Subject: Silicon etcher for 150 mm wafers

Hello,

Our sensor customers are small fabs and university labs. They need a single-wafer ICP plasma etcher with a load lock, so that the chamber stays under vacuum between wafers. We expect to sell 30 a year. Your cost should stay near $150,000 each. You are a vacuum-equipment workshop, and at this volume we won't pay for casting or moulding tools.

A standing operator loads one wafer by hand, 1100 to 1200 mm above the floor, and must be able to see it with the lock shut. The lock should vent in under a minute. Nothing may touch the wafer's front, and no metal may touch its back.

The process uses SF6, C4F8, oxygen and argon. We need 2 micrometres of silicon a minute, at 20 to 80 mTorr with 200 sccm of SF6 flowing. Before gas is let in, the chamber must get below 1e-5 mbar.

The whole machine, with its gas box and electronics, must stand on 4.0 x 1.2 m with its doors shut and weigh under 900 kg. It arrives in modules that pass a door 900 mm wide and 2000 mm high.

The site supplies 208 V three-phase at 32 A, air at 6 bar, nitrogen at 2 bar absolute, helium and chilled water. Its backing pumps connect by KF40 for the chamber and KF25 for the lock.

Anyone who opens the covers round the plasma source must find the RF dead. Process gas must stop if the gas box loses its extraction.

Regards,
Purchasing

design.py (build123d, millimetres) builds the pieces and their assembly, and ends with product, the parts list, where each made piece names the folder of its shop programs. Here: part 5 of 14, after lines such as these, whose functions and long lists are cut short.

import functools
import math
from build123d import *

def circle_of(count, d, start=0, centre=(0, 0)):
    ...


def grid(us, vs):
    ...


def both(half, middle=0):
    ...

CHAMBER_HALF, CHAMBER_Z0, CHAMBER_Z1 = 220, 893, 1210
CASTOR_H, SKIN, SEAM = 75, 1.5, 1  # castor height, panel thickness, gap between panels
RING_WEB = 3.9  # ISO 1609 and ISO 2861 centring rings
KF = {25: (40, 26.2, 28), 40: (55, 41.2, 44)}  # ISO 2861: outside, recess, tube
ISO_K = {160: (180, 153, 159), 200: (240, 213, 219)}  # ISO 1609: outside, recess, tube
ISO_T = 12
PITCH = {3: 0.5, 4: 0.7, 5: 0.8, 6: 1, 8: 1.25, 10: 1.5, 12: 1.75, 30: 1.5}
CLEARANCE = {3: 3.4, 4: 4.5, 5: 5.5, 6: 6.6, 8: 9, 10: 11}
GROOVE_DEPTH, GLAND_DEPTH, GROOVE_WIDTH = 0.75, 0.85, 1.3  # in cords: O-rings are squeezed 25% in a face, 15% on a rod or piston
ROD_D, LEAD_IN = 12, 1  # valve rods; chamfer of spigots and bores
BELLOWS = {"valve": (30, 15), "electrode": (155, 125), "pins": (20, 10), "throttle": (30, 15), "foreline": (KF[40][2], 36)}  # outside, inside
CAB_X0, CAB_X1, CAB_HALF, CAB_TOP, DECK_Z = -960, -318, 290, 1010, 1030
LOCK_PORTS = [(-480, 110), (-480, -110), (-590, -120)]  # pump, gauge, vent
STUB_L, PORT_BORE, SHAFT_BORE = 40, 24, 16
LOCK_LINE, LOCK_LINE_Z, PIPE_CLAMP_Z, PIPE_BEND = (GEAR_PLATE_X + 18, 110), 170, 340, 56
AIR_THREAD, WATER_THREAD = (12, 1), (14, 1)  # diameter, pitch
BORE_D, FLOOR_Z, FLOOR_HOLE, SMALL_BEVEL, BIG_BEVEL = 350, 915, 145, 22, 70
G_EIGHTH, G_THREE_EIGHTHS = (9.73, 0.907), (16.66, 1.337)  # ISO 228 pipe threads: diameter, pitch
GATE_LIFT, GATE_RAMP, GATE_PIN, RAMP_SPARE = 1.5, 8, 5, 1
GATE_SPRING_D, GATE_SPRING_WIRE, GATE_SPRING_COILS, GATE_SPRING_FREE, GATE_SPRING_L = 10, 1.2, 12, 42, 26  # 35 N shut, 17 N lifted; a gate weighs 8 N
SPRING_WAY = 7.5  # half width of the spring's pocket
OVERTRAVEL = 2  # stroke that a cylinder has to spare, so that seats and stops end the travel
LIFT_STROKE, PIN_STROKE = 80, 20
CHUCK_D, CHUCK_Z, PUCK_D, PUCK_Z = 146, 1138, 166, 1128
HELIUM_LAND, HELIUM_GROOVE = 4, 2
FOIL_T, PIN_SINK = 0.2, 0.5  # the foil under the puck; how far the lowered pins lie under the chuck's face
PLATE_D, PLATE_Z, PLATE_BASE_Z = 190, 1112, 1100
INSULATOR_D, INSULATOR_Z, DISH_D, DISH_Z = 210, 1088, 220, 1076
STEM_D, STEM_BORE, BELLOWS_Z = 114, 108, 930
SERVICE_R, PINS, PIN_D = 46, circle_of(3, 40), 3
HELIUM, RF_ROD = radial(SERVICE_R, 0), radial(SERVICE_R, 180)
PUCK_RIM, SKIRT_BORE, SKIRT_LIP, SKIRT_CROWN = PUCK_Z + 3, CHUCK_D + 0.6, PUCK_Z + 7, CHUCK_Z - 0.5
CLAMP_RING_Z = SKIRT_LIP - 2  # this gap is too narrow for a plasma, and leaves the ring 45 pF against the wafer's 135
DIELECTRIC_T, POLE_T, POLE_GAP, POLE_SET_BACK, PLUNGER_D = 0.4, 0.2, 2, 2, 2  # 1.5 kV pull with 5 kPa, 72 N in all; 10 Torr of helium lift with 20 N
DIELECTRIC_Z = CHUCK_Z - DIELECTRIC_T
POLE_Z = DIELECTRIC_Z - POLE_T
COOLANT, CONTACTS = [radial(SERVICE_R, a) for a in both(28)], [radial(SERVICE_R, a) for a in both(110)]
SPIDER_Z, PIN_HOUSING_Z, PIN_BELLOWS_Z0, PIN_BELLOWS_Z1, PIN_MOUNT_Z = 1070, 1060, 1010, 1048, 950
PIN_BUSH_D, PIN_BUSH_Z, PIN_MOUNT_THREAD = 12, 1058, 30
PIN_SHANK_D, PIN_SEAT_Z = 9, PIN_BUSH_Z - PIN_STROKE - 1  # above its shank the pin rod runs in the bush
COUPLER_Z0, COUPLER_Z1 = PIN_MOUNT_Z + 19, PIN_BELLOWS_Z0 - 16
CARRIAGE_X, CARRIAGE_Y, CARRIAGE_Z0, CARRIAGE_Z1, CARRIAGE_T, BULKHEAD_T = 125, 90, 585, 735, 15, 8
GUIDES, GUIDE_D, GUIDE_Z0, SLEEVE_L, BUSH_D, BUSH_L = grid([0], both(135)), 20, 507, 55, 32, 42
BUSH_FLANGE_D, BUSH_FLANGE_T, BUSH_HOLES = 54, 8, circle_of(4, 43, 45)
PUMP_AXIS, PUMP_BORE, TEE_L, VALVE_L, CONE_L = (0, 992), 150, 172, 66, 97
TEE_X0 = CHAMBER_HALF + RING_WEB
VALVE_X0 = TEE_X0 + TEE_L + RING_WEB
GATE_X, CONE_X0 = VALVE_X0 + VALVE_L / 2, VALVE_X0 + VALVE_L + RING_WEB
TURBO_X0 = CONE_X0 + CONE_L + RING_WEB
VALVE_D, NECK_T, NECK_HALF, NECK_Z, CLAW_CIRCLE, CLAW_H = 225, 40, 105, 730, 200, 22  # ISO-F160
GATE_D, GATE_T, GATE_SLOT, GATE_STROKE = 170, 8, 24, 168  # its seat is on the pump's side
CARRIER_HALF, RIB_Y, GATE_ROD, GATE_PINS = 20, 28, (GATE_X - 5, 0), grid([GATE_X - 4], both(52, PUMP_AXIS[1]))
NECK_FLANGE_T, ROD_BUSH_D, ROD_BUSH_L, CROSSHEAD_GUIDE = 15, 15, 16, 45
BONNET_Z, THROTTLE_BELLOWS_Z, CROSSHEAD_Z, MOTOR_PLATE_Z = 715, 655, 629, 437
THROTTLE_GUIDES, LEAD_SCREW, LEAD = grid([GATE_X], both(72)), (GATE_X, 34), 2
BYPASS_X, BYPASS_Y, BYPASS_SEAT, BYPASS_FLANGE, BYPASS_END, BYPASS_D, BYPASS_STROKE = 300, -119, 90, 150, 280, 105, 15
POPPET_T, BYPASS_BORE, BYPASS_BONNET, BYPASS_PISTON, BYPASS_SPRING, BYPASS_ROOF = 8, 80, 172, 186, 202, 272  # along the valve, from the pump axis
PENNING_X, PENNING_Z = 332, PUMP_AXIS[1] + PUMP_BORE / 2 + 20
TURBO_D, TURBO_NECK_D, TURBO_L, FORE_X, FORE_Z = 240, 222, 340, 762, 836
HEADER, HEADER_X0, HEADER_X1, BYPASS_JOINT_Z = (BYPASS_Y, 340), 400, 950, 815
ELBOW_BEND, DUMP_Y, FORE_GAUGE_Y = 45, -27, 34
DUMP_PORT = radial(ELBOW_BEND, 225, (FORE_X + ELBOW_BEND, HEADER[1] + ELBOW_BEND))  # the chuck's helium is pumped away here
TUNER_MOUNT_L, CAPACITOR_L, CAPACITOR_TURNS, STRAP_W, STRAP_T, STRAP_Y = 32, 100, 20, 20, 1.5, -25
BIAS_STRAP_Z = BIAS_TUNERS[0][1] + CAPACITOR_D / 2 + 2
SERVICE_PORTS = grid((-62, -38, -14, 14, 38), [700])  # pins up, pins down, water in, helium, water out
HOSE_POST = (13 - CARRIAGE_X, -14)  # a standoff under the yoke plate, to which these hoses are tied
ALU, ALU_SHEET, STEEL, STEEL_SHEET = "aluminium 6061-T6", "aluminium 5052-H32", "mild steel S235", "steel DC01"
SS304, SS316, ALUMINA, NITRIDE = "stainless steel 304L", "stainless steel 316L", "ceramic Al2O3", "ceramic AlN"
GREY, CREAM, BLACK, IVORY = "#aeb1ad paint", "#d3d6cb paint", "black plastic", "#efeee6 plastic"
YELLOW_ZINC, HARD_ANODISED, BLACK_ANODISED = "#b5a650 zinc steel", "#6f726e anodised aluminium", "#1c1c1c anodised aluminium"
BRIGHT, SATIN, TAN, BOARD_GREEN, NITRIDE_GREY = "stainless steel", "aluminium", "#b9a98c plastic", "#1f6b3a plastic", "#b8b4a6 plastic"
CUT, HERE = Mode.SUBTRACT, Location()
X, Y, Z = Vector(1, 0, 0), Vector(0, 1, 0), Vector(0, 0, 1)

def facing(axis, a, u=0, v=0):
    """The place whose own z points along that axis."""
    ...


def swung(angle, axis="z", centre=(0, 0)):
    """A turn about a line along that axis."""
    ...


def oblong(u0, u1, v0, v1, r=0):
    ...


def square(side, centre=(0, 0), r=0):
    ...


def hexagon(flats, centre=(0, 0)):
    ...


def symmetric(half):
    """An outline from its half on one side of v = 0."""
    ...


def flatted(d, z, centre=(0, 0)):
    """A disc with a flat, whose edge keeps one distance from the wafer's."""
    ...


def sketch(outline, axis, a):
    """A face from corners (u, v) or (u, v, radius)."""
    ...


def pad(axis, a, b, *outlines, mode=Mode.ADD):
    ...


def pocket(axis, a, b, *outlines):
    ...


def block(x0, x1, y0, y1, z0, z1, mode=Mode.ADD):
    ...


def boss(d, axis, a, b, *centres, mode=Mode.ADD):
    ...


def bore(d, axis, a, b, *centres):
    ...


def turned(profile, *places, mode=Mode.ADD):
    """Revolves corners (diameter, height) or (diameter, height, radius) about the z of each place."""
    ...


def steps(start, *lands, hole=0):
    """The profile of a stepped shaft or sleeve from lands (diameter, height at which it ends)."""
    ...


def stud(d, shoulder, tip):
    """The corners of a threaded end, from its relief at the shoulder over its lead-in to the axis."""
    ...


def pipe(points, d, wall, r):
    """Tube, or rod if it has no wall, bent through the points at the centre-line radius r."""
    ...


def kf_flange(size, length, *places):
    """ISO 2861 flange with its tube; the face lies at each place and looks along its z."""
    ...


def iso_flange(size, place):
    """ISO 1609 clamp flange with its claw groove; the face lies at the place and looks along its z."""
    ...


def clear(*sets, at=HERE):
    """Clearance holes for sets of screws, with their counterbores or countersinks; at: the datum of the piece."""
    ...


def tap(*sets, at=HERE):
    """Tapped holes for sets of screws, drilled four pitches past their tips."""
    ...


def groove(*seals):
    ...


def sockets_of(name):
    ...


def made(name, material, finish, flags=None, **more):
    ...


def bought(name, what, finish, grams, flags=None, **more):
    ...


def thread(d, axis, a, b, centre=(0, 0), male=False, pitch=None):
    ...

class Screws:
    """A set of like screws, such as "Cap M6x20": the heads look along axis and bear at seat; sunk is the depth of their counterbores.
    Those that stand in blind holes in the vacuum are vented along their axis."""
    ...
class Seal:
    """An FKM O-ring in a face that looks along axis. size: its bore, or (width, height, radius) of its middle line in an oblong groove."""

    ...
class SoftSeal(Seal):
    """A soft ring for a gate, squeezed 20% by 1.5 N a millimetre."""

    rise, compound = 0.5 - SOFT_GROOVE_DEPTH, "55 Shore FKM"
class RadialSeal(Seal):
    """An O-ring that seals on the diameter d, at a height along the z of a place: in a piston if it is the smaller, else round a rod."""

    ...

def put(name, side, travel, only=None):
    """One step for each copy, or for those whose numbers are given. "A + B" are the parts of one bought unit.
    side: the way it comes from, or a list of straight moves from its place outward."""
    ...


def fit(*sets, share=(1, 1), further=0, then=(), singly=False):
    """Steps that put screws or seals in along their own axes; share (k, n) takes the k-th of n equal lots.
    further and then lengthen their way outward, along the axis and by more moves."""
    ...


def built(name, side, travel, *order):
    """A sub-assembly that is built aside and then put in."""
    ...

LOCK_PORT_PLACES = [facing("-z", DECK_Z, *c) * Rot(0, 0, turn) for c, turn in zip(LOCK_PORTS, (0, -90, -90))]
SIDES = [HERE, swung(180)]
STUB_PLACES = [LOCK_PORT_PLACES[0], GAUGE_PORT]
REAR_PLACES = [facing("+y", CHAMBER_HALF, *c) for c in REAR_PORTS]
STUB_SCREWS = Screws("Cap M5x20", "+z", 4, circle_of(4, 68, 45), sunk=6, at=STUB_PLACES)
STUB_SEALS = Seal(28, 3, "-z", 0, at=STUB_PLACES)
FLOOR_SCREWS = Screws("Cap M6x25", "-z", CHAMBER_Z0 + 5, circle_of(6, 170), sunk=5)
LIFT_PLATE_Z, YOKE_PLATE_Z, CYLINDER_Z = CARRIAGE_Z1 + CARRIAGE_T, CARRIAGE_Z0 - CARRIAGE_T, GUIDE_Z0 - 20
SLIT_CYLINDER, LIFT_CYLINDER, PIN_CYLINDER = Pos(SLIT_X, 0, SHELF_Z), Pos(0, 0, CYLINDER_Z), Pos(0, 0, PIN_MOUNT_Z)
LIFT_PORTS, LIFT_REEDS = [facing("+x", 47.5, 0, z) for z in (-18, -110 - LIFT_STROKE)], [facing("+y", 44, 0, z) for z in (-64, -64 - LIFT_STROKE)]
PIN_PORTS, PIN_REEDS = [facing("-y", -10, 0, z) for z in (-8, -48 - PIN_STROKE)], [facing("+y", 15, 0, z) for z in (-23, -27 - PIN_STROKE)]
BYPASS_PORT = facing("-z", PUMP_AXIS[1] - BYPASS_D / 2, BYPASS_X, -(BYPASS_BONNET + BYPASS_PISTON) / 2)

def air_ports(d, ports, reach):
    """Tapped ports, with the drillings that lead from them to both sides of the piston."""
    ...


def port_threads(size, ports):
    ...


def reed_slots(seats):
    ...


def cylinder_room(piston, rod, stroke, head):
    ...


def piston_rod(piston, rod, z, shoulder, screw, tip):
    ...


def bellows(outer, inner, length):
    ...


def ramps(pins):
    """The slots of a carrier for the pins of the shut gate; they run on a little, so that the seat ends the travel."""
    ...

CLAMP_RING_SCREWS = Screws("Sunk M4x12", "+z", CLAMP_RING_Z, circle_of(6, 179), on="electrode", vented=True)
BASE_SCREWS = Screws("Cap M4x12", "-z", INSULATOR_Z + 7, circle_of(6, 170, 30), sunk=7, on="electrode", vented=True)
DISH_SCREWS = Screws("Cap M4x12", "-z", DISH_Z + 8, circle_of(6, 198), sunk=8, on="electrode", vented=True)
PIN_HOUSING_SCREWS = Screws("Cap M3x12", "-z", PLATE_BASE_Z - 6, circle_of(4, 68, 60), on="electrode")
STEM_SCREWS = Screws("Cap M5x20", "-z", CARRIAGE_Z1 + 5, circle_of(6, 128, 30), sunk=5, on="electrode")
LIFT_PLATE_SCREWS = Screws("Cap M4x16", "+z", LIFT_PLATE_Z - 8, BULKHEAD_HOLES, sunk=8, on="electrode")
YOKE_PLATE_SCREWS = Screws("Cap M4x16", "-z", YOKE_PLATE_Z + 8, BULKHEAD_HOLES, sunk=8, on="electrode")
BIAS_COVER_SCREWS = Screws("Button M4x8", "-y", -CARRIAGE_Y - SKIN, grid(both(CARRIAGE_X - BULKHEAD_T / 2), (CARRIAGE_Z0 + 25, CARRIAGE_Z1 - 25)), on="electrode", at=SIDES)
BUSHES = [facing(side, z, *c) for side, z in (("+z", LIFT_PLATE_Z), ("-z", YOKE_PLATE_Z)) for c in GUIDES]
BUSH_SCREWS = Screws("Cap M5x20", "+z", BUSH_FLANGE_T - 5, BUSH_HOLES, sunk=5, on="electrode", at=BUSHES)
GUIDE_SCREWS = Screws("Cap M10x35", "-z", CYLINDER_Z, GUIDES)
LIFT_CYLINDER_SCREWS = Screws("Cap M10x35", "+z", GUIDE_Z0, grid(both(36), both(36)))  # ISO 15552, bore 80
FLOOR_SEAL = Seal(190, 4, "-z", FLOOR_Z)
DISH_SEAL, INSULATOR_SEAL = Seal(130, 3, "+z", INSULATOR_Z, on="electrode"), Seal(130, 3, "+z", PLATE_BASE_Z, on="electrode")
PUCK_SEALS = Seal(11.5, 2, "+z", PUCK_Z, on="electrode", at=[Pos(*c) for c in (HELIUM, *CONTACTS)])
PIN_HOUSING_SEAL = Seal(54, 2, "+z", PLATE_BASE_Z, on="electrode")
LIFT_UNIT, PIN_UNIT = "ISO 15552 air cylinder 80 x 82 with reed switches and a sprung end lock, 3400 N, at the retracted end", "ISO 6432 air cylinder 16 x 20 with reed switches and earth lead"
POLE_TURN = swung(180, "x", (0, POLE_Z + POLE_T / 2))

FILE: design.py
def pole(out=0):
    """Half a disc, set back from the chuck's edge and holes, and widened by out."""
    holes = [Face(Wire.make_circle(PIN_D / 2 + POLE_SET_BACK - out, Plane((*c, POLE_Z)))) for c in (*PINS, HELIUM)]
    other_half = sketch(oblong(-CHUCK_D, CHUCK_D, -CHUCK_D, POLE_GAP / 2 - out), "z", POLE_Z)
    return Solid.extrude((flatted(CHUCK_D - 2 * (POLE_SET_BACK - out), POLE_Z) - [other_half, *holes]).face(), Z * POLE_T)


@made("Puck", NITRIDE, NITRIDE_GREY, on="electrode")
def make_puck():
    """Fired and ground; poles and face are bonded to it in a second firing, where a chuck maker fires them as one"""
    with BuildPart() as p:
        boss(PUCK_D, "z", PUCK_Z, PUCK_RIM)
        extrude(flatted(CHUCK_D, PUCK_RIM), DIELECTRIC_Z - PUCK_RIM, dir=Z)
        add([pole(0.2), POLE_TURN * pole(0.2)], mode=CUT)
        bore(PLUNGER_D + 1, "z", PUCK_Z, POLE_Z, *CONTACTS)
        chuck_holes()
    return p.part


def chuck_holes():
    bore(PIN_D + 0.4, "z", PUCK_Z, CHUCK_Z, *PINS)
    bore(1.5, "z", PUCK_Z, CHUCK_Z, HELIUM)


@made("Chuck pole", "molybdenum", BRIGHT, also=[POLE_TURN], on="electrode")
def make_chuck_pole():
    """Laser-cut from foil; the two are the chuck's buried electrodes, at plus and minus 1.5 kV."""
    with BuildPart() as p:
        add(pole())
    return p.part


@made("Puck face", NITRIDE, NITRIDE_GREY, on="electrode")
def make_puck_face():
    """Tape-cast, fired and ground: the dielectric between poles and wafer."""
    rim = CHUCK_D - 2 * HELIUM_LAND
    with BuildPart() as p:
        extrude(flatted(CHUCK_D, DIELECTRIC_Z), DIELECTRIC_T, dir=Z)
        extrude((flatted(rim, CHUCK_Z) - flatted(rim - 2 * HELIUM_GROOVE, CHUCK_Z)).face(), 0.1, dir=-Z, mode=CUT)  # helium grooves
        turned(steps(CHUCK_Z - 0.1, (2 * SERVICE_R + HELIUM_GROOVE, CHUCK_Z), hole=2 * SERVICE_R - HELIUM_GROOVE), mode=CUT)
        with Locations((0, 0, CHUCK_Z)), PolarLocations((SERVICE_R + CHUCK_D / 2 - 5) / 2, 8, 22.5):
            Box(CHUCK_D / 2 - 5 - SERVICE_R, HELIUM_GROOVE, 0.2, mode=CUT)
        chuck_holes()
    return p.part


@made("Chuck foil", "silicone", "grey rubber", on="electrode")
def make_chuck_foil():
    """Laser-cut from filled, heat-conducting sheet; the three rings centre it, and the clamp ring presses the puck on it."""
    with BuildPart() as p:
        boss(PUCK_D, "z", PUCK_Z - FOIL_T, PUCK_Z)
        bore(2 * PIN_D, "z", PUCK_Z - FOIL_T, PUCK_Z, *PINS)
        bore(PUCK_SEALS.size + (1 + GROOVE_WIDTH) * PUCK_SEALS.cord, "z", PUCK_Z - FOIL_T, PUCK_Z, HELIUM, *CONTACTS)
    return p.part


@made("Clamp ring", ALU, SATIN, on="electrode")
def make_clamp_ring():
    """Turned, drilled, hard anodised."""
    with BuildPart() as p:
        turned(steps(PUCK_Z, (PLATE_D, CLAMP_RING_Z), hole=CHUCK_D + 1))
        bore(PUCK_D + 0.4, "z", PUCK_Z, PUCK_RIM)
        clear(CLAMP_RING_SCREWS)
    return p.part


@made("Skirt", ALUMINA, IVORY, on="electrode")
def make_skirt():
    """Diamond-ground from a fired blank; its flat keys it to the puck."""
    with BuildPart() as p:
        turned([(0, SKIRT_LIP), (DISH_D + 1, SKIRT_LIP), (DISH_D + 1, PLATE_Z), (DISH_D + 9, PLATE_Z), (DISH_D + 9, SKIRT_CROWN, 3), (0, SKIRT_CROWN)])
        extrude(flatted(SKIRT_BORE, SKIRT_LIP), SKIRT_CROWN - SKIRT_LIP, dir=Z, mode=CUT)
    return p.part


@made("Cooling plate", ALU, SATIN, on="electrode")
def make_cooling_plate():
    """Milled, and vacuum-brazed to its base."""
    with BuildPart() as p:
        boss(PLATE_D, "z", PLATE_Z, PUCK_Z - FOIL_T)
        turned(steps(PLATE_Z, (CHUCK_D - 6, PLATE_Z + 6), hole=2 * SERVICE_R - 12), mode=CUT)  # water channel
        block(0, CHUCK_D / 2, -9, 9, PLATE_Z, PLATE_Z + 6)  # dam between inlet and outlet
        boss(16, "z", PLATE_Z, PLATE_Z + 6, *CONTACTS)
        fillet([e for e in p.edges().filter_by(Axis.Z) if abs(e.length - 6) < 0.01 and (abs(abs(e.center().Y) - 9) < 0.01 or abs(math.hypot(e.center().X, e.center().Y) - SERVICE_R + 6) < 0.01)], 3.5)
        bore(PIN_D + 0.4, "z", PLATE_Z, PUCK_Z, *PINS, HELIUM)
        bore(8.2, "z", PLATE_Z, PUCK_Z, *CONTACTS)
        groove(PUCK_SEALS)
        tap(CLAMP_RING_SCREWS)
    return p.part


@made("Cooling base", ALU, SATIN, on="electrode", threads=[thread(5, "z", PLATE_BASE_Z, PLATE_BASE_Z + 7.5, RF_ROD)])
def make_cooling_base():
    """Milled."""
    with BuildPart() as p:
        boss(PLATE_D, "z", PLATE_BASE_Z, PLATE_Z)
        bore(PIN_D + 0.4, "z", PLATE_BASE_Z, PLATE_Z, *PINS)
        bore(8, "z", PLATE_BASE_Z, PLATE_Z, HELIUM, *COOLANT, *CONTACTS)
        bore(5, "z", PLATE_BASE_Z, PLATE_BASE_Z + 9, RF_ROD)
        tap(BASE_SCREWS, PIN_HOUSING_SCREWS)
    return p.part


@made("Insulator", "PEEK", TAN, on="electrode")
def make_insulator():
    """Turned and drilled; its rim carries the skirt clear of the clamp ring."""
    with BuildPart() as p:
        turned(steps(INSULATOR_Z, (INSULATOR_D, SKIRT_LIP), hole=STEM_BORE))
        bore(PLATE_D + 0.4, "z", PLATE_BASE_Z, SKIRT_LIP)
        chamfer([edge for k in (0, -1) for edge in p.faces().sort_by(Axis.Z)[k].edges()], LEAD_IN)
        groove(INSULATOR_SEAL)
        clear(BASE_SCREWS)
        tap(DISH_SCREWS)
    return p.part


@made("Dish", SS316, BRIGHT, on="electrode")
def make_dish():
    """Turned, drilled, and milled for its seal."""
    with BuildPart() as p:
        turned(steps(DISH_Z, (DISH_D, PUCK_Z), hole=STEM_BORE))
        bore(INSULATOR_D + 0.4, "z", INSULATOR_Z, PUCK_Z)
        chamfer(p.faces().sort_by(Axis.Z)[-1].edges(), LEAD_IN)
        groove(DISH_SEAL)
        clear(DISH_SCREWS)
    return p.part


@made("Stem", SS316, BRIGHT, on="electrode")
def make_stem():
    """Sawn tube."""
    with BuildPart() as p:
        turned(steps(LIFT_PLATE_Z + 12, (STEM_D, DISH_Z), hole=STEM_BORE))
    return p.part


@made("Stem flange", SS316, BRIGHT, on="electrode")
def make_stem_flange():
    """Turned and tapped."""
    with BuildPart() as p:
        turned(steps(LIFT_PLATE_Z, (FLOOR_HOLE - 5, LIFT_PLATE_Z + 12), hole=STEM_BORE))
        tap(STEM_SCREWS)
    return p.part


@made("Electrode bellows", SS316, BRIGHT, places=[Pos(0, 0, BELLOWS_Z)])
def make_electrode_bellows():
    """Edge-welded."""
    return bellows(*BELLOWS["electrode"], DISH_Z - BELLOWS_Z)


@made("Floor flange", SS316, BRIGHT)
def make_floor_flange():
    """Turned, tapped, and milled for its seal."""
    with BuildPart() as p:
        turned(steps(FLOOR_Z - 5, (FLOOR_HOLE - 0.2, FLOOR_Z), (DISH_D - 8, BELLOWS_Z), hole=STEM_D + 6))
        chamfer(p.faces().sort_by(Axis.Z)[0].edges(), LEAD_IN)
        groove(FLOOR_SEAL)
        tap(FLOOR_SCREWS)
    return p.part


@bought("Chuck contact", "sprung high-voltage contact 3 kV in a PEEK body, M8 x 1", TAN, 6, places=[Pos(*c, PLATE_BASE_Z) for c in CONTACTS], on="electrode", threads=[thread(8, "z", 0, 10, male=True, pitch=1)])
def make_chuck_contact():
    """Its plunger passes the puck and bears on the underside of a pole."""
    with BuildPart() as p:
        turned(steps(-18, (4, -6), (8, PUCK_Z - PLATE_BASE_Z - 2), (PLUNGER_D, POLE_Z - PLATE_BASE_Z)))
        pad("z", -6, 0, hexagon(10))
    return p.part


@bought("Chuck fitting", "tube fitting 6 mm, M8 x 1, with seal", BRIGHT, 12, places=[Pos(*c, PLATE_BASE_Z) for c in COOLANT], on="electrode", threads=[thread(8, "z", 0, 8, male=True, pitch=1)])
def make_chuck_fitting():
    with BuildPart() as p:
        turned(steps(-20, (11, 0), (8, 8)))
        pad("z", -6, 0, hexagon(12))
        turned(steps(-20, (6, -8), (4.5, 8)), mode=CUT)
    return p.part


@bought("Helium break", "alumina gas break 3 kV, brazed: M8 x 1 with metal seal to 6 mm tube", IVORY, 16, places=[Pos(*HELIUM, PLATE_BASE_Z)], on="electrode", threads=[thread(8, "z", 0, 8, male=True, pitch=1)])
def make_helium_break():
    """It parts the earthed metal hose from the chuck's RF."""
    with BuildPart() as p:
        turned(steps(-56, (11, -42), (9, 0), (8, 8)))
        pad("z", -6, 0, hexagon(12))
        turned(steps(-56, (6, -46), (3, 8)), mode=CUT)
    return p.part


@made("Bias rod", "copper", "silver", on="electrode", threads=[thread(5, "z", PLATE_BASE_Z, PLATE_BASE_Z + 6, RF_ROD, male=True)])
def make_bias_rod():
    """Turned at both ends, silver plated."""
    with BuildPart() as p:
        turned([(0, BIAS_STRAP_Z + STRAP_T), (8, BIAS_STRAP_Z + STRAP_T), (8, PLATE_BASE_Z), *stud(5, PLATE_BASE_Z, PLATE_BASE_Z + 6)], Pos(*RF_ROD))
        tap(BIAS_ROD_SCREW)
    return p.part


@made("Pin housing", SS316, BRIGHT, on="electrode", threads=[thread(PIN_MOUNT_THREAD, "z", PIN_BELLOWS_Z1, PIN_HOUSING_Z, male=True)])
def make_pin_housing():
    """Turned, bored and drilled."""
    with BuildPart() as p:
        turned([*steps(PLATE_BASE_Z, (76, PLATE_BASE_Z - 6), (58, PIN_HOUSING_Z))[:-1], *stud(PIN_MOUNT_THREAD, PIN_HOUSING_Z, PIN_BELLOWS_Z1)])
        turned(steps(PIN_BELLOWS_Z1, (PIN_SHANK_D + 1, PIN_BUSH_Z), (PIN_BUSH_D, SPIDER_Z), (50, PLATE_BASE_Z)), mode=CUT)
        groove(PIN_HOUSING_SEAL)
        clear(PIN_HOUSING_SCREWS)
    return p.part


@made("Pin bush", "PEEK", TAN, on="electrode")
def make_pin_bush():
    """Turned; pressed into the housing."""
    with BuildPart() as p:
        turned(steps(PIN_BUSH_Z, (PIN_BUSH_D + 0.05, SPIDER_Z), hole=8))
    return p.part


@made("Pin spider", "PEEK", TAN, on="pins", threads=[thread(5, "z", SPIDER_Z, PLATE_BASE_Z - PIN_STROKE)])
def make_pin_spider():
    """Turned and drilled."""
    with BuildPart() as p:
        turned(steps(SPIDER_Z, (48, PLATE_BASE_Z - PIN_STROKE), hole=5))
        bore(PIN_D + 0.1, "z", SPIDER_Z, PLATE_BASE_Z, *PINS)
    return p.part


@made("Lift pin", ALUMINA, IVORY, places=[Pos(*c, SPIDER_Z) for c in PINS], on="pins")
def make_lift_pin():
    """Pressed isostatically and fired."""
    with BuildPart() as p:
        turned([(0, 0), (PIN_D, 0), (PIN_D, CHUCK_Z - PIN_SINK - SPIDER_Z, 0.5), (0, CHUCK_Z - PIN_SINK - SPIDER_Z)])
    return p.part


@made("Pin rod", SS316, BRIGHT, on="pins", threads=[thread(5, "z", SPIDER_Z, SPIDER_Z + 9.5, male=True)])
def make_pin_rod():
    """Turned."""
    with BuildPart() as p:
        turned([*steps(PIN_BELLOWS_Z0 - 16, (20, PIN_BELLOWS_Z0), (PIN_SHANK_D, PIN_SEAT_Z), (7.9, SPIDER_Z))[:-1], *stud(5, SPIDER_Z, SPIDER_Z + 9.5)])
        bore(6, "z", PIN_BELLOWS_Z0 - 16, PIN_BELLOWS_Z0 - 3)
    return p.part


@made("Pin bellows", SS316, BRIGHT, places=[Pos(0, 0, PIN_BELLOWS_Z0)], on="electrode")
def make_pin_bellows():
    """Edge-welded."""
    return bellows(*BELLOWS["pins"], PIN_BELLOWS_Z1 - PIN_BELLOWS_Z0)


@made("Pin cylinder mount", "PEEK", TAN, on="electrode")
def make_pin_cylinder_mount():
    """Turned and cross-drilled; it keeps the earthed cylinder and its switches 80 clear of the housing, which is at the chuck's RF voltage."""
    with BuildPart() as p:
        boss(38, "z", PIN_MOUNT_Z, PIN_HOUSING_Z)
        turned(steps(PIN_MOUNT_Z, (16, PIN_MOUNT_Z + 12), (25, PIN_BELLOWS_Z1 - 6), (PIN_MOUNT_THREAD, PIN_HOUSING_Z)), mode=CUT)
        bore(14, "y", -19, 19, (0, COUPLER_Z0 + 12))
    return p.part


@made("Pin coupler", "PEEK", TAN, on="pins", threads=[thread(6, "z", COUPLER_Z1, COUPLER_Z1 + 9, male=True)])
def make_pin_coupler():
    """Turned; it insulates the piston from the pin rod."""
    with BuildPart() as p:
        turned([(0, COUPLER_Z0), (12, COUPLER_Z0), (12, COUPLER_Z1), *stud(6, COUPLER_Z1, COUPLER_Z1 + 9)])
        bore(6, "z", COUPLER_Z0, COUPLER_Z0 + 13)
    return p.part


@bought("Pin cylinder", PIN_UNIT, BRIGHT, 80, places=[PIN_CYLINDER], on="electrode", threads=[thread(16, "z", 0, 14, male=True, pitch=1.5), *port_threads((5, PITCH[5]), PIN_PORTS)])
def make_pin_cylinder():
    with BuildPart() as p:
        turned(steps(-56 - PIN_STROKE, (20, 0), (16, 14)))
        block(-4, 4, 0, 15, -42 - PIN_STROKE, -8)  # switch rail
        cylinder_room(16, 6, PIN_STROKE, 20)
        air_ports(5, PIN_PORTS, 3.5)
        reed_slots(PIN_REEDS)
        sockets_of("Pin cylinder")
    return p.part


@bought("Pin piston", PIN_UNIT, "chrome", 25, places=[PIN_CYLINDER], on="pins", threads=[thread(6, "z", 18, COUPLER_Z0 + 9 - PIN_MOUNT_Z, male=True)])
def make_pin_piston():
    return piston_rod(16, 6, -20 - PIN_STROKE, 18, 6, COUPLER_Z0 + 9 - PIN_MOUNT_Z)


def carriage_plate(z):
    pad("z", z, z + CARRIAGE_T, symmetric([(-CARRIAGE_X - 3, -CARRIAGE_Y - 4, 3), (-30, GUIDES[0][1] - 28, 20), (30, GUIDES[0][1] - 28, 20), (CARRIAGE_X + 3, -CARRIAGE_Y - 4, 3)]))
    bore(BUSH_D, "z", z, z + CARRIAGE_T, *GUIDES)
    tap(BUSH_SCREWS)


@made("Lift plate", ALU, SATIN, on="electrode")
def make_lift_plate():
    """Milled and bored; it is the lid of the bias match."""
    with BuildPart() as p:
        carriage_plate(CARRIAGE_Z1)
        bore(STEM_BORE, "z", CARRIAGE_Z1, LIFT_PLATE_Z)
        clear(STEM_SCREWS, LIFT_PLATE_SCREWS)
    return p.part


@made("Yoke plate", ALU, SATIN, on="electrode")
def make_yoke_plate():
    """Milled and bored; it is the floor of the bias match."""
    with BuildPart() as p:
        carriage_plate(YOKE_PLATE_Z)
        bore(20, "z", YOKE_PLATE_Z, CARRIAGE_Z0)
        bore(5, "z", YOKE_PLATE_Z, CARRIAGE_Z0, HOSE_POST)
        clear(YOKE_PLATE_SCREWS)
    return p.part


@made("Bias bulkhead", ALU, SATIN, on="electrode")
def make_bias_bulkhead():
    """Milled."""
    with BuildPart() as p:
        block(CARRIAGE_X - BULKHEAD_T, CARRIAGE_X, -CARRIAGE_Y, CARRIAGE_Y, CARRIAGE_Z0, CARRIAGE_Z1)
        tuner_holes()
        tap(LIFT_PLATE_SCREWS, YOKE_PLATE_SCREWS, BIAS_COVER_SCREWS)
    return p.part


@made("Service bulkhead", ALU, SATIN, on="electrode")
def make_service_bulkhead():
    """Milled; water, helium and air pass it in bulkhead elbows."""
    with BuildPart() as p:
        block(-CARRIAGE_X, BULKHEAD_T - CARRIAGE_X, -CARRIAGE_Y, CARRIAGE_Y, CARRIAGE_Z0, CARRIAGE_Z1)
        bore(AIR_THREAD[0], "x", -CARRIAGE_X, BULKHEAD_T - CARRIAGE_X, *SERVICE_PORTS)
        earth_holes()
        tap(LIFT_PLATE_SCREWS, YOKE_PLATE_SCREWS, BIAS_COVER_SCREWS)
    return p.part


@made("Bias cover", ALU_SHEET, SATIN, also=SIDES[1:], on="electrode")
def make_bias_cover():
    """Laser-cut."""
    with BuildPart() as p:
        pad("y", -CARRIAGE_Y - SKIN, -CARRIAGE_Y, oblong(-CARRIAGE_X, CARRIAGE_X, CARRIAGE_Z0 + 0.5, CARRIAGE_Z1 - 0.5, 2))
        clear(BIAS_COVER_SCREWS)
    return p.part


@bought("Ball bush", "flanged linear ball bush LMF20UU", BRIGHT, 180, on="electrode", places=BUSHES)
def make_ball_bush():
    with BuildPart() as p:
        turned(steps(BUSH_FLANGE_T - BUSH_L, (BUSH_D - 0.02, 0), (BUSH_FLANGE_D, BUSH_FLANGE_T), hole=GUIDE_D + 0.04))
        clear(BUSH_SCREWS, at=BUSHES[0])
    return p.part


@bought("Guide shaft", "hardened ground shaft 20 h6 x 386, ends M12 and M10", "chrome", 950, places=[Pos(*c, GUIDE_Z0) for c in GUIDES],
        threads=[thread(12, "z", CHAMBER_Z0 - GUIDE_Z0, CHAMBER_Z0 - GUIDE_Z0 + 12, male=True), thread(10, "z", 0, 20)])
def make_guide_shaft():
    with BuildPart() as p:
        turned(steps(0, (GUIDE_D, CHAMBER_Z0 - GUIDE_Z0), (12, CHAMBER_Z0 - GUIDE_Z0 + 12)))
        bore(10, "z", 0, 22)
    return p.part


@made("Stop sleeve", "acetal (POM)", IVORY, places=[Pos(*c, z) for z in (CHAMBER_Z0 - SLEEVE_L, GUIDE_Z0) for c in GUIDES])
def make_stop_sleeve():
    """Turned."""
    with BuildPart() as p:
        turned(steps(0, (BUSH_D - 2, SLEEVE_L), hole=GUIDE_D - 0.08))
    return p.part


@made("Cylinder plate", ALU, SATIN)
def make_cylinder_plate():
    """Milled."""
    with BuildPart() as p:
        pad("z", CYLINDER_Z, GUIDE_Z0, oblong(-50, 50, *both(GUIDES[1][1] + 22), 10))
        bore(45.2, "z", CYLINDER_Z, GUIDE_Z0)
        clear(GUIDE_SCREWS, LIFT_CYLINDER_SCREWS)
    return p.part

@bought("Lift cylinder", LIFT_UNIT, SATIN, 2600, places=[LIFT_CYLINDER], threads=[*(thread(10, "z", 0, -19, c) for c in grid(both(36), both(36))), *port_threads(G_THREE_EIGHTHS, LIFT_PORTS)])
def make_lift_cylinder():
    long = 128 + LIFT_STROKE + OVERTRAVEL
    with BuildPart() as p:
        turned(steps(-long, (88, 0), (45, 30)))
        for z in (-long, -36):
            pad("z", z, z + 36, square(95, r=10))
        turned(steps(40, (34, 66), (16, 72)), facing("-y", 0, 0, 18 - long))  # the lock: without air it holds the electrode down against the bellows' 1560 N
        cylinder_room(80, 25, LIFT_STROKE + OVERTRAVEL, 58)
        air_ports(G_THREE_EIGHTHS[0], LIFT_PORTS, 20)
        reed_slots(LIFT_REEDS)
        bore(10, "z", -20, 0, *grid(both(36), both(36)))
    return p.part


@bought("Lift piston", LIFT_UNIT, "chrome", 900, places=[LIFT_CYLINDER], on="electrode", threads=[thread(20, "z", YOKE_PLATE_Z - CYLINDER_Z, CARRIAGE_Z0 - CYLINDER_Z, male=True, pitch=1.5)])
def make_lift_piston():
    return piston_rod(80, 25, -59 - LIFT_STROKE, YOKE_PLATE_Z - CYLINDER_Z, 20, CARRIAGE_Z0 - CYLINDER_Z)


# ---- Small flanges, gauges and valves

def mate(place):
    """Where the flange lies that is clamped to the one at this place."""
    return place * Pos(0, 0, RING_WEB) * Rot(180, 0, 0)


def port_steps(k, side):
    return [*built(f"port {k}", side, 60, *put("Port stub", side, 60, [k]), *fit(STUB_SEALS, share=(k, 2))), *fit(STUB_SCREWS, share=(k, 2)), *put("Ring KF25", side, 40, [k])]


def each_side(name, travel=80):
    return [*put(name, "-y", travel, [1]), *put(name, "+y", travel, [2])]


KF_ARM = {25: 50, 40: 65}  # angle valves, axis to face
KF25_JOINTS = [*(place * Pos(0, 0, STUB_L) for place in STUB_PLACES), Pos(PENNING_X, 0, PENNING_Z), facing("-z", BYPASS_JOINT_Z, BYPASS_X, BYPASS_Y), facing("-x", HEADER_X0, *HEADER)]
LOCK_VALVE_Z = DECK_Z - STUB_L - RING_WEB - KF_ARM[25]
KF25_JOINTS.append(facing("-x", LOCK_PORTS[0][0] - KF_ARM[25], LOCK_LINE[1], LOCK_VALVE_Z) * Rot(0, 0, -90))
BRANCH_X = FORE_X + 2 * KF_ARM[40] + RING_WEB
FORE_VALVE = Location(Plane((BRANCH_X, -KF_ARM[40], HEADER[1]), x_dir=-X, z_dir=-Y))
FORE_GAUGE = facing("+y", FORE_GAUGE_Y, *DUMP_PORT)
KF40_JOINTS = [facing("-z", FORE_Z, FORE_X, 0), Pos(FORE_X, 0, HEADER[1] + KF_ARM[40]), FORE_VALVE, facing("+x", FORE_X + KF_ARM[40], 0, HEADER[1])]


def kf_ring(size):
    outside, recess, tube = KF[size]
    with BuildPart() as p:
        turned(steps(-2, (recess - 0.2, 0), (outside - 1, RING_WEB), (recess - 0.2, RING_WEB + 2), hole=recess - 2.2))
    return p.part


def kf_clamp(size, nut):
    """One half of a hinged clamp: that with the wing nut, or the other."""
    outside, _, tube = KF[size]
    flank = lambda d: 3 + RING_WEB / 2 + (outside - d) / 2 * math.tan(math.radians(15))
    throat, root, rim = tube + 3, outside + 4, outside + 14
    with BuildPart() as p:
        turned(symmetric([(root, flank(root)), (throat, flank(throat)), (throat, 8), (rim, 8, 3)]))
        block(-10, 10, root / 2 + 2, rim / 2 + 12, -6, 6)
        boss(6, "x", 10, 22, (rim / 2 + 6, 0))
        pad("z", -2, 2, oblong(18, 30, *both(12, rim / 2 + 8), 4))
        split(bisect_by=Plane.YZ, keep=Keep.TOP if nut else Keep.BOTTOM)
    return p.part


@bought("Ring KF25", "KF25 centring ring with FKM O-ring", BRIGHT, 8, places=KF25_JOINTS)
def make_ring_kf25():
    return kf_ring(25)


@bought("Ring KF40", "KF40 centring ring with FKM O-ring", BRIGHT, 14, places=KF40_JOINTS)
def make_ring_kf40():
    return kf_ring(40)


CLAMPS = {size: [place * Pos(0, 0, RING_WEB / 2) * Rot(0, 0, 90) for place in places] for size, places in ((25, KF25_JOINTS), (40, KF40_JOINTS))}


def clamp_steps(size, *numbers, then=()):
    return [step for k in numbers for name, sign in (("Clamp jaw", -1), ("Clamp", 1))
            for step in put(f"{name} KF{size}", [45 * sign * Plane(CLAMPS[size][k - 1]).x_dir, *then], 0, [k])]


@bought("Clamp KF25", "KF25 hinged clamp band with wing nut", SATIN, 40, places=CLAMPS[25])
def make_clamp_kf25():
    return kf_clamp(25, True)


@bought("Clamp jaw KF25", "KF25 hinged clamp band with wing nut", SATIN, 28, places=CLAMPS[25])
def make_clamp_jaw_kf25():
    return kf_clamp(25, False)


@bought("Clamp KF40", "KF40 hinged clamp band with wing nut", SATIN, 50, places=CLAMPS[40])
def make_clamp_kf40():
    return kf_clamp(40, True)


@bought("Clamp jaw KF40", "KF40 hinged clamp band with wing nut", SATIN, 38, places=CLAMPS[40])
def make_clamp_jaw_kf40():
    return kf_clamp(40, False)


def angle_valve(size, name):
    arm, tube = KF_ARM[size], KF[size][2]
    with BuildPart() as p:
        pad("z", -arm - tube, 4 + tube / 2 - arm, square(tube + 18, r=5))
        boss(tube + 16, "z", -arm - tube - 50, -arm - tube)
        kf_flange(size, arm - tube / 2, HERE, facing("+x", arm, 0, -arm))
        bore(tube - 4, "z", -arm - tube / 2, -3)
        bore(tube - 6, "x", 0, arm - 3, (0, -arm))
        sockets_of(name)
    return p.part


@bought("Lock pump valve", "KF25 pneumatic angle valve, spring shut, pilot 24 V 2 W", SATIN, 480, places=[mate(KF25_JOINTS[0]) * Rot(0, 0, 180)])
def make_lock_pump_valve():
    return angle_valve(25, "Lock pump valve")


@bought("Foreline valve", "KF40 pneumatic angle valve, spring shut", SATIN, 1100, places=[FORE_VALVE])
def make_foreline_valve():
    return angle_valve(40, "Foreline valve")


@bought("Foreline elbow", "KF40 elbow with two side ports, 6 mm tube and G1/8", BRIGHT, 310, threads=port_threads(G_EIGHTH, [FORE_GAUGE]))
def make_foreline_elbow():
    ends = KF40_JOINTS[1::2]
    top, side = ((place * Pos(0, 0, -15)).position for place in ends)
    with BuildPart() as p:
        kf_flange(40, 15, *ends)
        pipe([top, (FORE_X, 0, HEADER[1]), side], KF[40][2], 2, ELBOW_BEND)
        boss(14, "y", DUMP_Y, 1.5 - KF[40][2] / 2, DUMP_PORT)
        boss(18, "y", KF[40][2] / 2 - 1.9, FORE_GAUGE_Y, DUMP_PORT)
        turned(steps(DUMP_Y - FORE_GAUGE_Y, (4, -11), (G_EIGHTH[0], 0)), FORE_GAUGE, mode=CUT)
        sockets_of("Foreline elbow")
    return p.part


@bought("Process gauge", "heated capacitance manometer 100 mTorr, KF25, 15 V 8 W", "#ee5a26 paint", 700, places=[mate(KF25_JOINTS[1])])
def make_process_gauge():
    with BuildPart() as p:
        kf_flange(25, 18)
        turned([(0, -18), (28, -18), (28, -20), (13, -22), (13, -34), (76, -34, 4), (76, -125, 6), (58, -125), (58, -124), (0, -124)])
        sockets_of("Process gauge")
    return p.part


@bought("Penning gauge", "cold cathode gauge KF25, 24 V 2 W", "#2b2d2b paint", 800, places=[mate(KF25_JOINTS[2])])
def make_penning_gauge():
    with BuildPart() as p:
        kf_flange(25, 26)
        turned([(0, -68), (16, -68), (16, -44), (34, -44, 3), (34, -26), (82, -26, 8), (82, 30, 8), (0, 30)], facing("+x", 0, 0, -60))
        sockets_of("Penning gauge")
    return p.part


PORT_THREAD = [thread(G_EIGHTH[0], "z", 0, -8, male=True, pitch=G_EIGHTH[1])]


def port_nipple():
    """G1/8 with an FKM seal under its hexagon."""
    boss(G_EIGHTH[0], "z", -8, 0)
    pad("z", 0, 10, hexagon(17))
    bore(5, "z", -8, 6)


@bought("Rough gauge", "Pirani and piezo gauge 0.001 to 1300 mbar with relay contact, G1/8 with seal, 24 V 1 W", BLACK, 110, places=[REAR_PLACES[1], FORE_GAUGE * Rot(0, 0, -90), LOCK_PORT_PLACES[1]], threads=PORT_THREAD)
def make_rough_gauge():
    """One tells when the chamber is roughed or vented, and its contact shuts below 1 mbar; the others watch the foreline and the lock"""
    with BuildPart() as p:
        port_nipple()
        pad("z", 10, 62, square(30, r=5))
        sockets_of("Rough gauge")
    return p.part


@bought("Vent valve", "two-stage nitrogen vent valve, orifices 0.5 and 2, with through port, G1/8 with seal, two solenoids 24 V 4 W", BLACK, 130, places=[LOCK_PORT_PLACES[2], REAR_PLACES[0]], threads=PORT_THREAD)
def make_vent_valve():
    """The chamber uses the small one only"""
    with BuildPart() as p:
        port_nipple()
        pad("z", 10, 62, square(28, r=1))
        block(-14, 6, -0.5, 0.5, 30, 62, CUT)  # between the solenoids
        sockets_of("Vent valve")
    return p.part


@bought("Relief valve", "vacuum-tight relief valve, opens at 70 mbar over the room, G1/8 with seal", BRIGHT, 40, places=REAR_PLACES[2:], threads=PORT_THREAD)
def make_relief_valve():
    with BuildPart() as p:
        port_nipple()
        turned(steps(10, (16, 28), (19, 34)))
    return p.part


# ---- Tee, bypass valve and cone

def along_pump(x, side="+x"):
    return facing(side, x, *PUMP_AXIS)


BYPASS = facing("-y", 0, BYPASS_X, PUMP_AXIS[1])
CLAW_SETS = [(along_pump(CHAMBER_HALF), 4), (along_pump(VALVE_X0, "-x"), 8), (along_pump(VALVE_X0 + VALVE_L), 8)]
CLAW_PLACES = [wall * Rot(0, 0, 360 * (k + 0.5) / count) * Pos(CLAW_CIRCLE / 2, 0) for wall, count in CLAW_SETS for k in range(count)]
CLAW_BOLTS = [Screws("Cap M10x35", "+z", CLAW_H, circle_of(count, CLAW_CIRCLE, 180 / count), at=[wall]) for wall, count in CLAW_SETS]
DOUBLE_CLAWS = [along_pump(TURBO_X0 - RING_WEB / 2) * Rot(0, 0, 45 * k) * Pos(ISO_K[200][0] / 2 + 8, 0) for k in range(8)]
BYPASS_SCREWS = Screws("Button M5x25", "+y", 10 - BYPASS_FLANGE, circle_of(4, 94, 45, (BYPASS_X, PUMP_AXIS[1])))
BYPASS_SEAL, POPPET_SEAL = Seal(75, 3, "+z", BYPASS_FLANGE, at=[BYPASS]), Seal(44, 3, "-z", BYPASS_SEAT, on="bypass", at=[BYPASS])
STEM_SEAL, PLUG_SEAL = RadialSeal(11.5, 2, ROD_D, BYPASS_BONNET - 5, BYPASS), RadialSeal(75, 3, BYPASS_BORE, BYPASS_BONNET - 7, BYPASS)
PISTON_SEAL = RadialSeal(75, 3, BYPASS_BORE, (BYPASS_PISTON + BYPASS_SPRING) / 2, BYPASS, on="bypass")
SPRING_D, SPRING_WIRE, SPRING_COILS, SPRING_FREE = 50, 6.5, 4.5, 80  # 480 N on the seat, 1200 N open; it is slack while the cylinder's screws still hold by six turns


def claw_steps(number, *aside):
    """Each claw of a set is offered with its bolt in it; aside: the ways round the pipe of the first ones."""
    (wall, count), before = CLAW_SETS[number], sum(count for _, count in CLAW_SETS[:number])
    return [step for k in range(1, count + 1)
            for step in built(f"claw {before + k}", [14 * Plane(wall).z_dir, *aside[k - 1:k]], 0, *put("Wall claw", "+z", 30, [before + k]), *fit(CLAW_BOLTS[number], share=(k, count)))]


def iso_ring(size):
    outside, recess, _ = ISO_K[size]
    with BuildPart() as p:
        turned(steps(-2, (recess - 0.3, 0), (outside - 6, RING_WEB), (recess - 0.3, RING_WEB + 2), hole=recess - 3))
    return p.part


@bought("Ring ISO160", "ISO160 centring ring with FKM O-ring and outer ring", SATIN, 80, places=[along_pump(x - RING_WEB) for x in (TEE_X0, VALVE_X0, CONE_X0)])
def make_ring_iso160():
    return iso_ring(160)


@bought("Ring ISO200", "ISO200 centring ring with FKM O-ring and outer ring", SATIN, 110, places=[along_pump(TURBO_X0 - RING_WEB)])
def make_ring_iso200():
    return iso_ring(200)


@bought("Wall claw", "ISO-K single claw M10", BRIGHT, 60, places=CLAW_PLACES)
def make_wall_claw():
    back = RING_WEB + ISO_T
    with BuildPart() as p:
        pad("y", -10, 10, [(-9.5, 0), (10, 0), (10, CLAW_H, 2), (-17, CLAW_H, 2), (-17, back - 2), (-13.5, back - 2), (-13.5, back + 0.3), (-9.5, back + 0.3)])
        bore(CLEARANCE[10], "z", 0, CLAW_H)
    return p.part


def claw_jaw(side):
    back = RING_WEB / 2 + ISO_T
    pad("y", -10, 10, [(x, side * z) for x, z in ((-7.5, 3), (8, 3), (8, 22), (-15, 20), (-15, back - 2), (-11.5, back - 2), (-11.5, back + 0.3), (-7.5, back + 0.3))])


@bought("Claw bolt", "ISO-K double claw M10", BRIGHT, 85, places=DOUBLE_CLAWS, threads=[thread(10, "z", 0, 33, male=True)])
def make_claw_bolt():
    with BuildPart() as p:
        claw_jaw(-1)
        boss(10, "z", -3, 33)
    return p.part


@bought("Claw nut", "ISO-K double claw M10", BRIGHT, 60, places=DOUBLE_CLAWS, threads=[thread(10, "z", 3, 30)])
def make_claw_nut():
    with BuildPart() as p:
        claw_jaw(1)
        pad("z", 20, 30, hexagon(16))
        bore(10, "z", 3, 30)
    return p.part


@made("Flange ISO160", SS304, BRIGHT, places=[along_pump(TEE_X0, "-x"), along_pump(TEE_X0 + TEE_L), along_pump(CONE_X0, "-x")])
def make_flange_iso160():
    """Turned; the claw groove is milled."""
    with BuildPart() as p:
        iso_flange(160, HERE)
    return p.part


@made("Flange ISO200", SS304, BRIGHT, places=[along_pump(CONE_X0 + CONE_L)])
def make_flange_iso200():
    """Turned; the claw groove is milled."""
    with BuildPart() as p:
        iso_flange(200, HERE)
    return p.part


@made("Tee tube", SS304, BRIGHT)
def make_tee_tube():
    """Sawn, and milled for its branches."""
    with BuildPart() as p:
        turned(steps(ISO_T, (ISO_K[160][2], TEE_L - ISO_T), hole=ISO_K[160][1]), along_pump(TEE_X0))
        turned(steps(0, (56, BYPASS_SEAT)), BYPASS, mode=CUT)
        bore(KF[25][2], "z", PUMP_AXIS[1], PENNING_Z, (PENNING_X, 0))
    return p.part


@made("Cone", SS304, BRIGHT, places=[along_pump(CONE_X0 + ISO_T)])
def make_cone():
    """Turned from hollow bar."""
    (_, small, small_out), (_, big, big_out), long = ISO_K[160], ISO_K[200], CONE_L - 2 * ISO_T
    with BuildPart() as p:
        turned([(small, 0), (small_out, 0), (small_out, 20), (big_out, long - 10), (big_out, long), (big, long), (big, long - 9), (small, 21)])
    return p.part


@made("Bypass body", SS304, BRIGHT)
def make_bypass_body():
    """Turned and drilled."""
    with BuildPart() as p:
        turned(steps(71, (56, 82), (76, BYPASS_FLANGE - 10), (BYPASS_D, BYPASS_FLANGE), hole=40), BYPASS)
        turned(steps(BYPASS_SEAT, (60, BYPASS_FLANGE)), BYPASS, mode=CUT)
        turned(steps(-40, (KF[25][2], -32), (24, 0)), Pos(BYPASS_X, BYPASS_Y, PUMP_AXIS[1]), mode=CUT)
        groove(BYPASS_SEAL)
        clear(BYPASS_SCREWS)
    return p.part


@made("Bypass neck", SS304, BRIGHT)
def make_bypass_neck():
    """Sawn tube"""
    with BuildPart() as p:
        turned(steps(BYPASS_JOINT_Z + 20, (KF[25][2], PUMP_AXIS[1] - 32), hole=PORT_BORE), Pos(BYPASS_X, BYPASS_Y))
    return p.part


@made("Bypass cylinder", ALU, SATIN)
def make_bypass_cylinder():
    """Turned, drilled, anodised; the step in its bore stops the piston."""
    with BuildPart() as p:
        turned([(0, BYPASS_FLANGE), (BYPASS_D, BYPASS_FLANGE), (BYPASS_D, BYPASS_END, 2), (0, BYPASS_END)], BYPASS)
        mouth = [(0, BYPASS_FLANGE), (BYPASS_BORE + 4.2, BYPASS_FLANGE), (BYPASS_BORE + 4.2, BYPASS_FLANGE + 4), (BYPASS_BORE + 1.5, BYPASS_FLANGE + 4)]
        turned([*mouth, *steps(BYPASS_FLANGE + 6.5, (BYPASS_BORE, BYPASS_SPRING + BYPASS_STROKE), (SPRING_D + 2, BYPASS_ROOF))[1:]], BYPASS, mode=CUT)
        turned(steps(-15, (2, -8), (5, 1)), BYPASS_PORT, mode=CUT)
        bore(3, "z", PUMP_AXIS[1] - BYPASS_D, PUMP_AXIS[1], (BYPASS_X, 12 - BYPASS_ROOF))  # breather of the spring's room
        tap(BYPASS_SCREWS)
    return p.part


@made("Bypass bonnet", SS316, BRIGHT)
def make_bypass_bonnet():
    """Turned and reamed; it guides the stem and parts air from vacuum"""
    with BuildPart() as p:
        turned(steps(BYPASS_FLANGE, (BYPASS_BORE + 4, BYPASS_FLANGE + 4), (BYPASS_BORE - 0.1, BYPASS_BONNET), hole=ROD_D + 0.1), BYPASS)
        groove(STEM_SEAL, PLUG_SEAL)
    return p.part


@made("Bypass piston", "bronze CuSn12", "bronze", on="bypass", threads=[thread(8, "y", -BYPASS_PISTON, -BYPASS_SPRING - 4, (BYPASS_X, PUMP_AXIS[1]))])
def make_bypass_piston():
    """Turned and tapped"""
    with BuildPart() as p:
        turned(steps(BYPASS_PISTON, (BYPASS_BORE - 0.1, BYPASS_SPRING), (SPRING_D - 2 * SPRING_WIRE - 1, BYPASS_SPRING + 4), hole=8), BYPASS)
        groove(PISTON_SEAL)
    return p.part


@made("Bypass spring", "spring steel", "blackened steel", places=[BYPASS * Pos(0, 0, BYPASS_SPRING)])
def make_bypass_spring():
    """Coiled; it shuts the valve when the air fails"""
    with BuildPart() as p:
        turned(steps(0, (SPRING_D, BYPASS_ROOF - BYPASS_SPRING), hole=SPRING_D - 2 * SPRING_WIRE))
    return p.part


@made("Bypass poppet", SS316, BRIGHT, on="bypass", threads=[thread(8, "y", -BYPASS_PISTON, -BYPASS_SPRING - 2, (BYPASS_X, PUMP_AXIS[1]), male=True)])
def make_bypass_poppet():
    """Turned in one with its stem, and milled for its seal"""
    with BuildPart() as p:
        turned([*steps(BYPASS_SEAT, (54, BYPASS_SEAT + POPPET_T), (ROD_D, BYPASS_PISTON))[:-1], *stud(8, BYPASS_PISTON, BYPASS_SPRING + 2)], BYPASS)
        groove(POPPET_SEAL)
    return p.part


# ---- Throttle gate valve

VALVE_TURN = swung(180, "z", (GATE_X, 0))
GATE_SEAT_X, GATE_BACK_X = GATE_X + GATE_SLOT / 2, GATE_X + GATE_SLOT / 2 - GATE_T
GATE_Z0, GATE_Z1 = both(GATE_D / 2 - 4, PUMP_AXIS[1])  # the ends of the carrier
THROTTLE_UNIT = "NEMA 17 x 60 stepper motor 0.7 N m, 24 V 2 A, with encoder, lead screw Tr8 x 2 and nut"
GATE_SEALS = SoftSeal(158, 3, "+x", GATE_SEAT_X, PUMP_AXIS, on="throttle gate")
BONNET_SEAL = Seal((GATE_SLOT + 8, GATE_D + 12, 6), 2, "+z", NECK_Z, (GATE_X, 0))
BONNET_SCREWS = Screws("Cap M5x20", "-z", BONNET_Z + 5, grid(both(11, GATE_X), both(NECK_HALF - 6.5)), sunk=5)
MOTOR_PLATE_SCREWS = Screws("Cap M5x20", "-z", MOTOR_PLATE_Z, THROTTLE_GUIDES)
THROTTLE_MOTOR_SCREWS = Screws("Cap M3x12", "+z", MOTOR_PLATE_Z + 8, grid(both(15.5, GATE_X), both(15.5, LEAD_SCREW[1])))  # NEMA 17
GATE_WAY = GATE_D / 2 + 1  # half width of the slot that the gate sinks into
GATE_ROOM = [(y, z, r) for z, y, r in symmetric([(NECK_Z, GATE_WAY, 0), (PUMP_AXIS[1] + GATE_D / 2, GATE_WAY, GATE_WAY)])]
LEAD_NUT_SCREWS = Screws("Cap M3x12", "-z", CROSSHEAD_Z - 4, grid([GATE_X], both(8, LEAD_SCREW[1])), on="throttle")
CROSSHEAD_SCREW = Screws("Cap M6x25", "-z", CROSSHEAD_Z + 6, [GATE_ROD], sunk=6, on="throttle")


@made("Valve half", ALU, SATIN, also=[VALVE_TURN])
def make_valve_half():
    """Milled; both halves and the neck flange are vacuum-brazed over their whole lands, then hard anodised inside."""
    with BuildPart() as p:
        boss(VALVE_D, "x", VALVE_X0, GATE_X, PUMP_AXIS)
        block(GATE_X - NECK_T / 2, GATE_X, -NECK_HALF, NECK_HALF, NECK_Z + NECK_FLANGE_T, PUMP_AXIS[1])
        fillet([e for e in p.edges().filter_by(Axis.X) if abs(e.length - NECK_T / 2) < 0.01 and NECK_Z + 2 * NECK_FLANGE_T < e.center().Z < PUMP_AXIS[1] - 1], 12)
        pocket("x", GATE_X - GATE_SLOT / 2, GATE_X, GATE_ROOM)
        turned(steps(0, (ISO_K[160][1], 4.5), (PUMP_BORE, VALVE_L / 2)), along_pump(VALVE_X0), mode=CUT)
        tap(CLAW_BOLTS[1])
    return p.part


@made("Neck flange", ALU, SATIN)
def make_neck_flange():
    """Milled in one piece, so that no seam crosses the bonnet's seal"""
    with BuildPart() as p:
        block(*both(NECK_T / 2, GATE_X), -NECK_HALF, NECK_HALF, NECK_Z, NECK_Z + NECK_FLANGE_T)
        pocket("z", NECK_Z, NECK_Z + NECK_FLANGE_T, oblong(*both(GATE_SLOT / 2 + 1, GATE_X), *both(GATE_WAY + 1), 3.5))
        tap(BONNET_SCREWS)
    return p.part


@made("Throttle gate", ALU, SATIN, on="throttle gate")
def make_throttle_gate():
    """Milled, hard anodised; two ribs take its pins, a lug its spring, and its seal is bonded into the groove"""
    z = PUMP_AXIS[1]
    with BuildPart() as p:
        boss(GATE_D, "x", GATE_BACK_X, GATE_SEAT_X, PUMP_AXIS)
        pad("x", GATE_X - 9, GATE_BACK_X, *(oblong(side * (CARRIER_HALF + 0.2), side * RIB_Y, *both(70, z), 2) for side in both(1)))
        block(GATE_X - 7, GATE_BACK_X, *both(SPRING_WAY - 0.5), z, z + 10)
        bore(GATE_PIN - 0.02, "y", -RIB_Y, RIB_Y, *GATE_PINS)
        groove(GATE_SEALS)
    return p.part


@made("Gate carrier", ALU, HARD_ANODISED, on="throttle", threads=[thread(8, "z", GATE_Z0, GATE_Z0 + 17, GATE_ROD)])
def make_gate_carrier():
    """Milled, hard anodised and sealed with PTFE; it takes 420 N to seat the gate. Its back bears on the body above and below the port,
    and it bows 0.08 under the seal and 1 bar from the pump's side"""
    back, front, z = GATE_X - GATE_SLOT / 2 + 0.05, GATE_BACK_X - GATE_LIFT - 0.5, PUMP_AXIS[1]
    with BuildPart() as p:
        pad("y", -CARRIER_HALF, CARRIER_HALF, [(back, GATE_Z0), (front, GATE_Z0), (front, GATE_Z1), (back + LEAD_IN, GATE_Z1), (back, GATE_Z1 - 2 * LEAD_IN)])
        pocket("y", -CARRIER_HALF, CARRIER_HALF, *ramps(GATE_PINS))
        pocket("x", GATE_X - 9, front, oblong(*both(SPRING_WAY), z - GATE_SPRING_L, z + GATE_RAMP + 14, 2.3))
        bore(8, "z", GATE_Z0, GATE_Z0 + 20, GATE_ROD)
        bore(2, "x", GATE_ROD[0], front, (0, GATE_Z0 + 18))  # vent
    return p.part
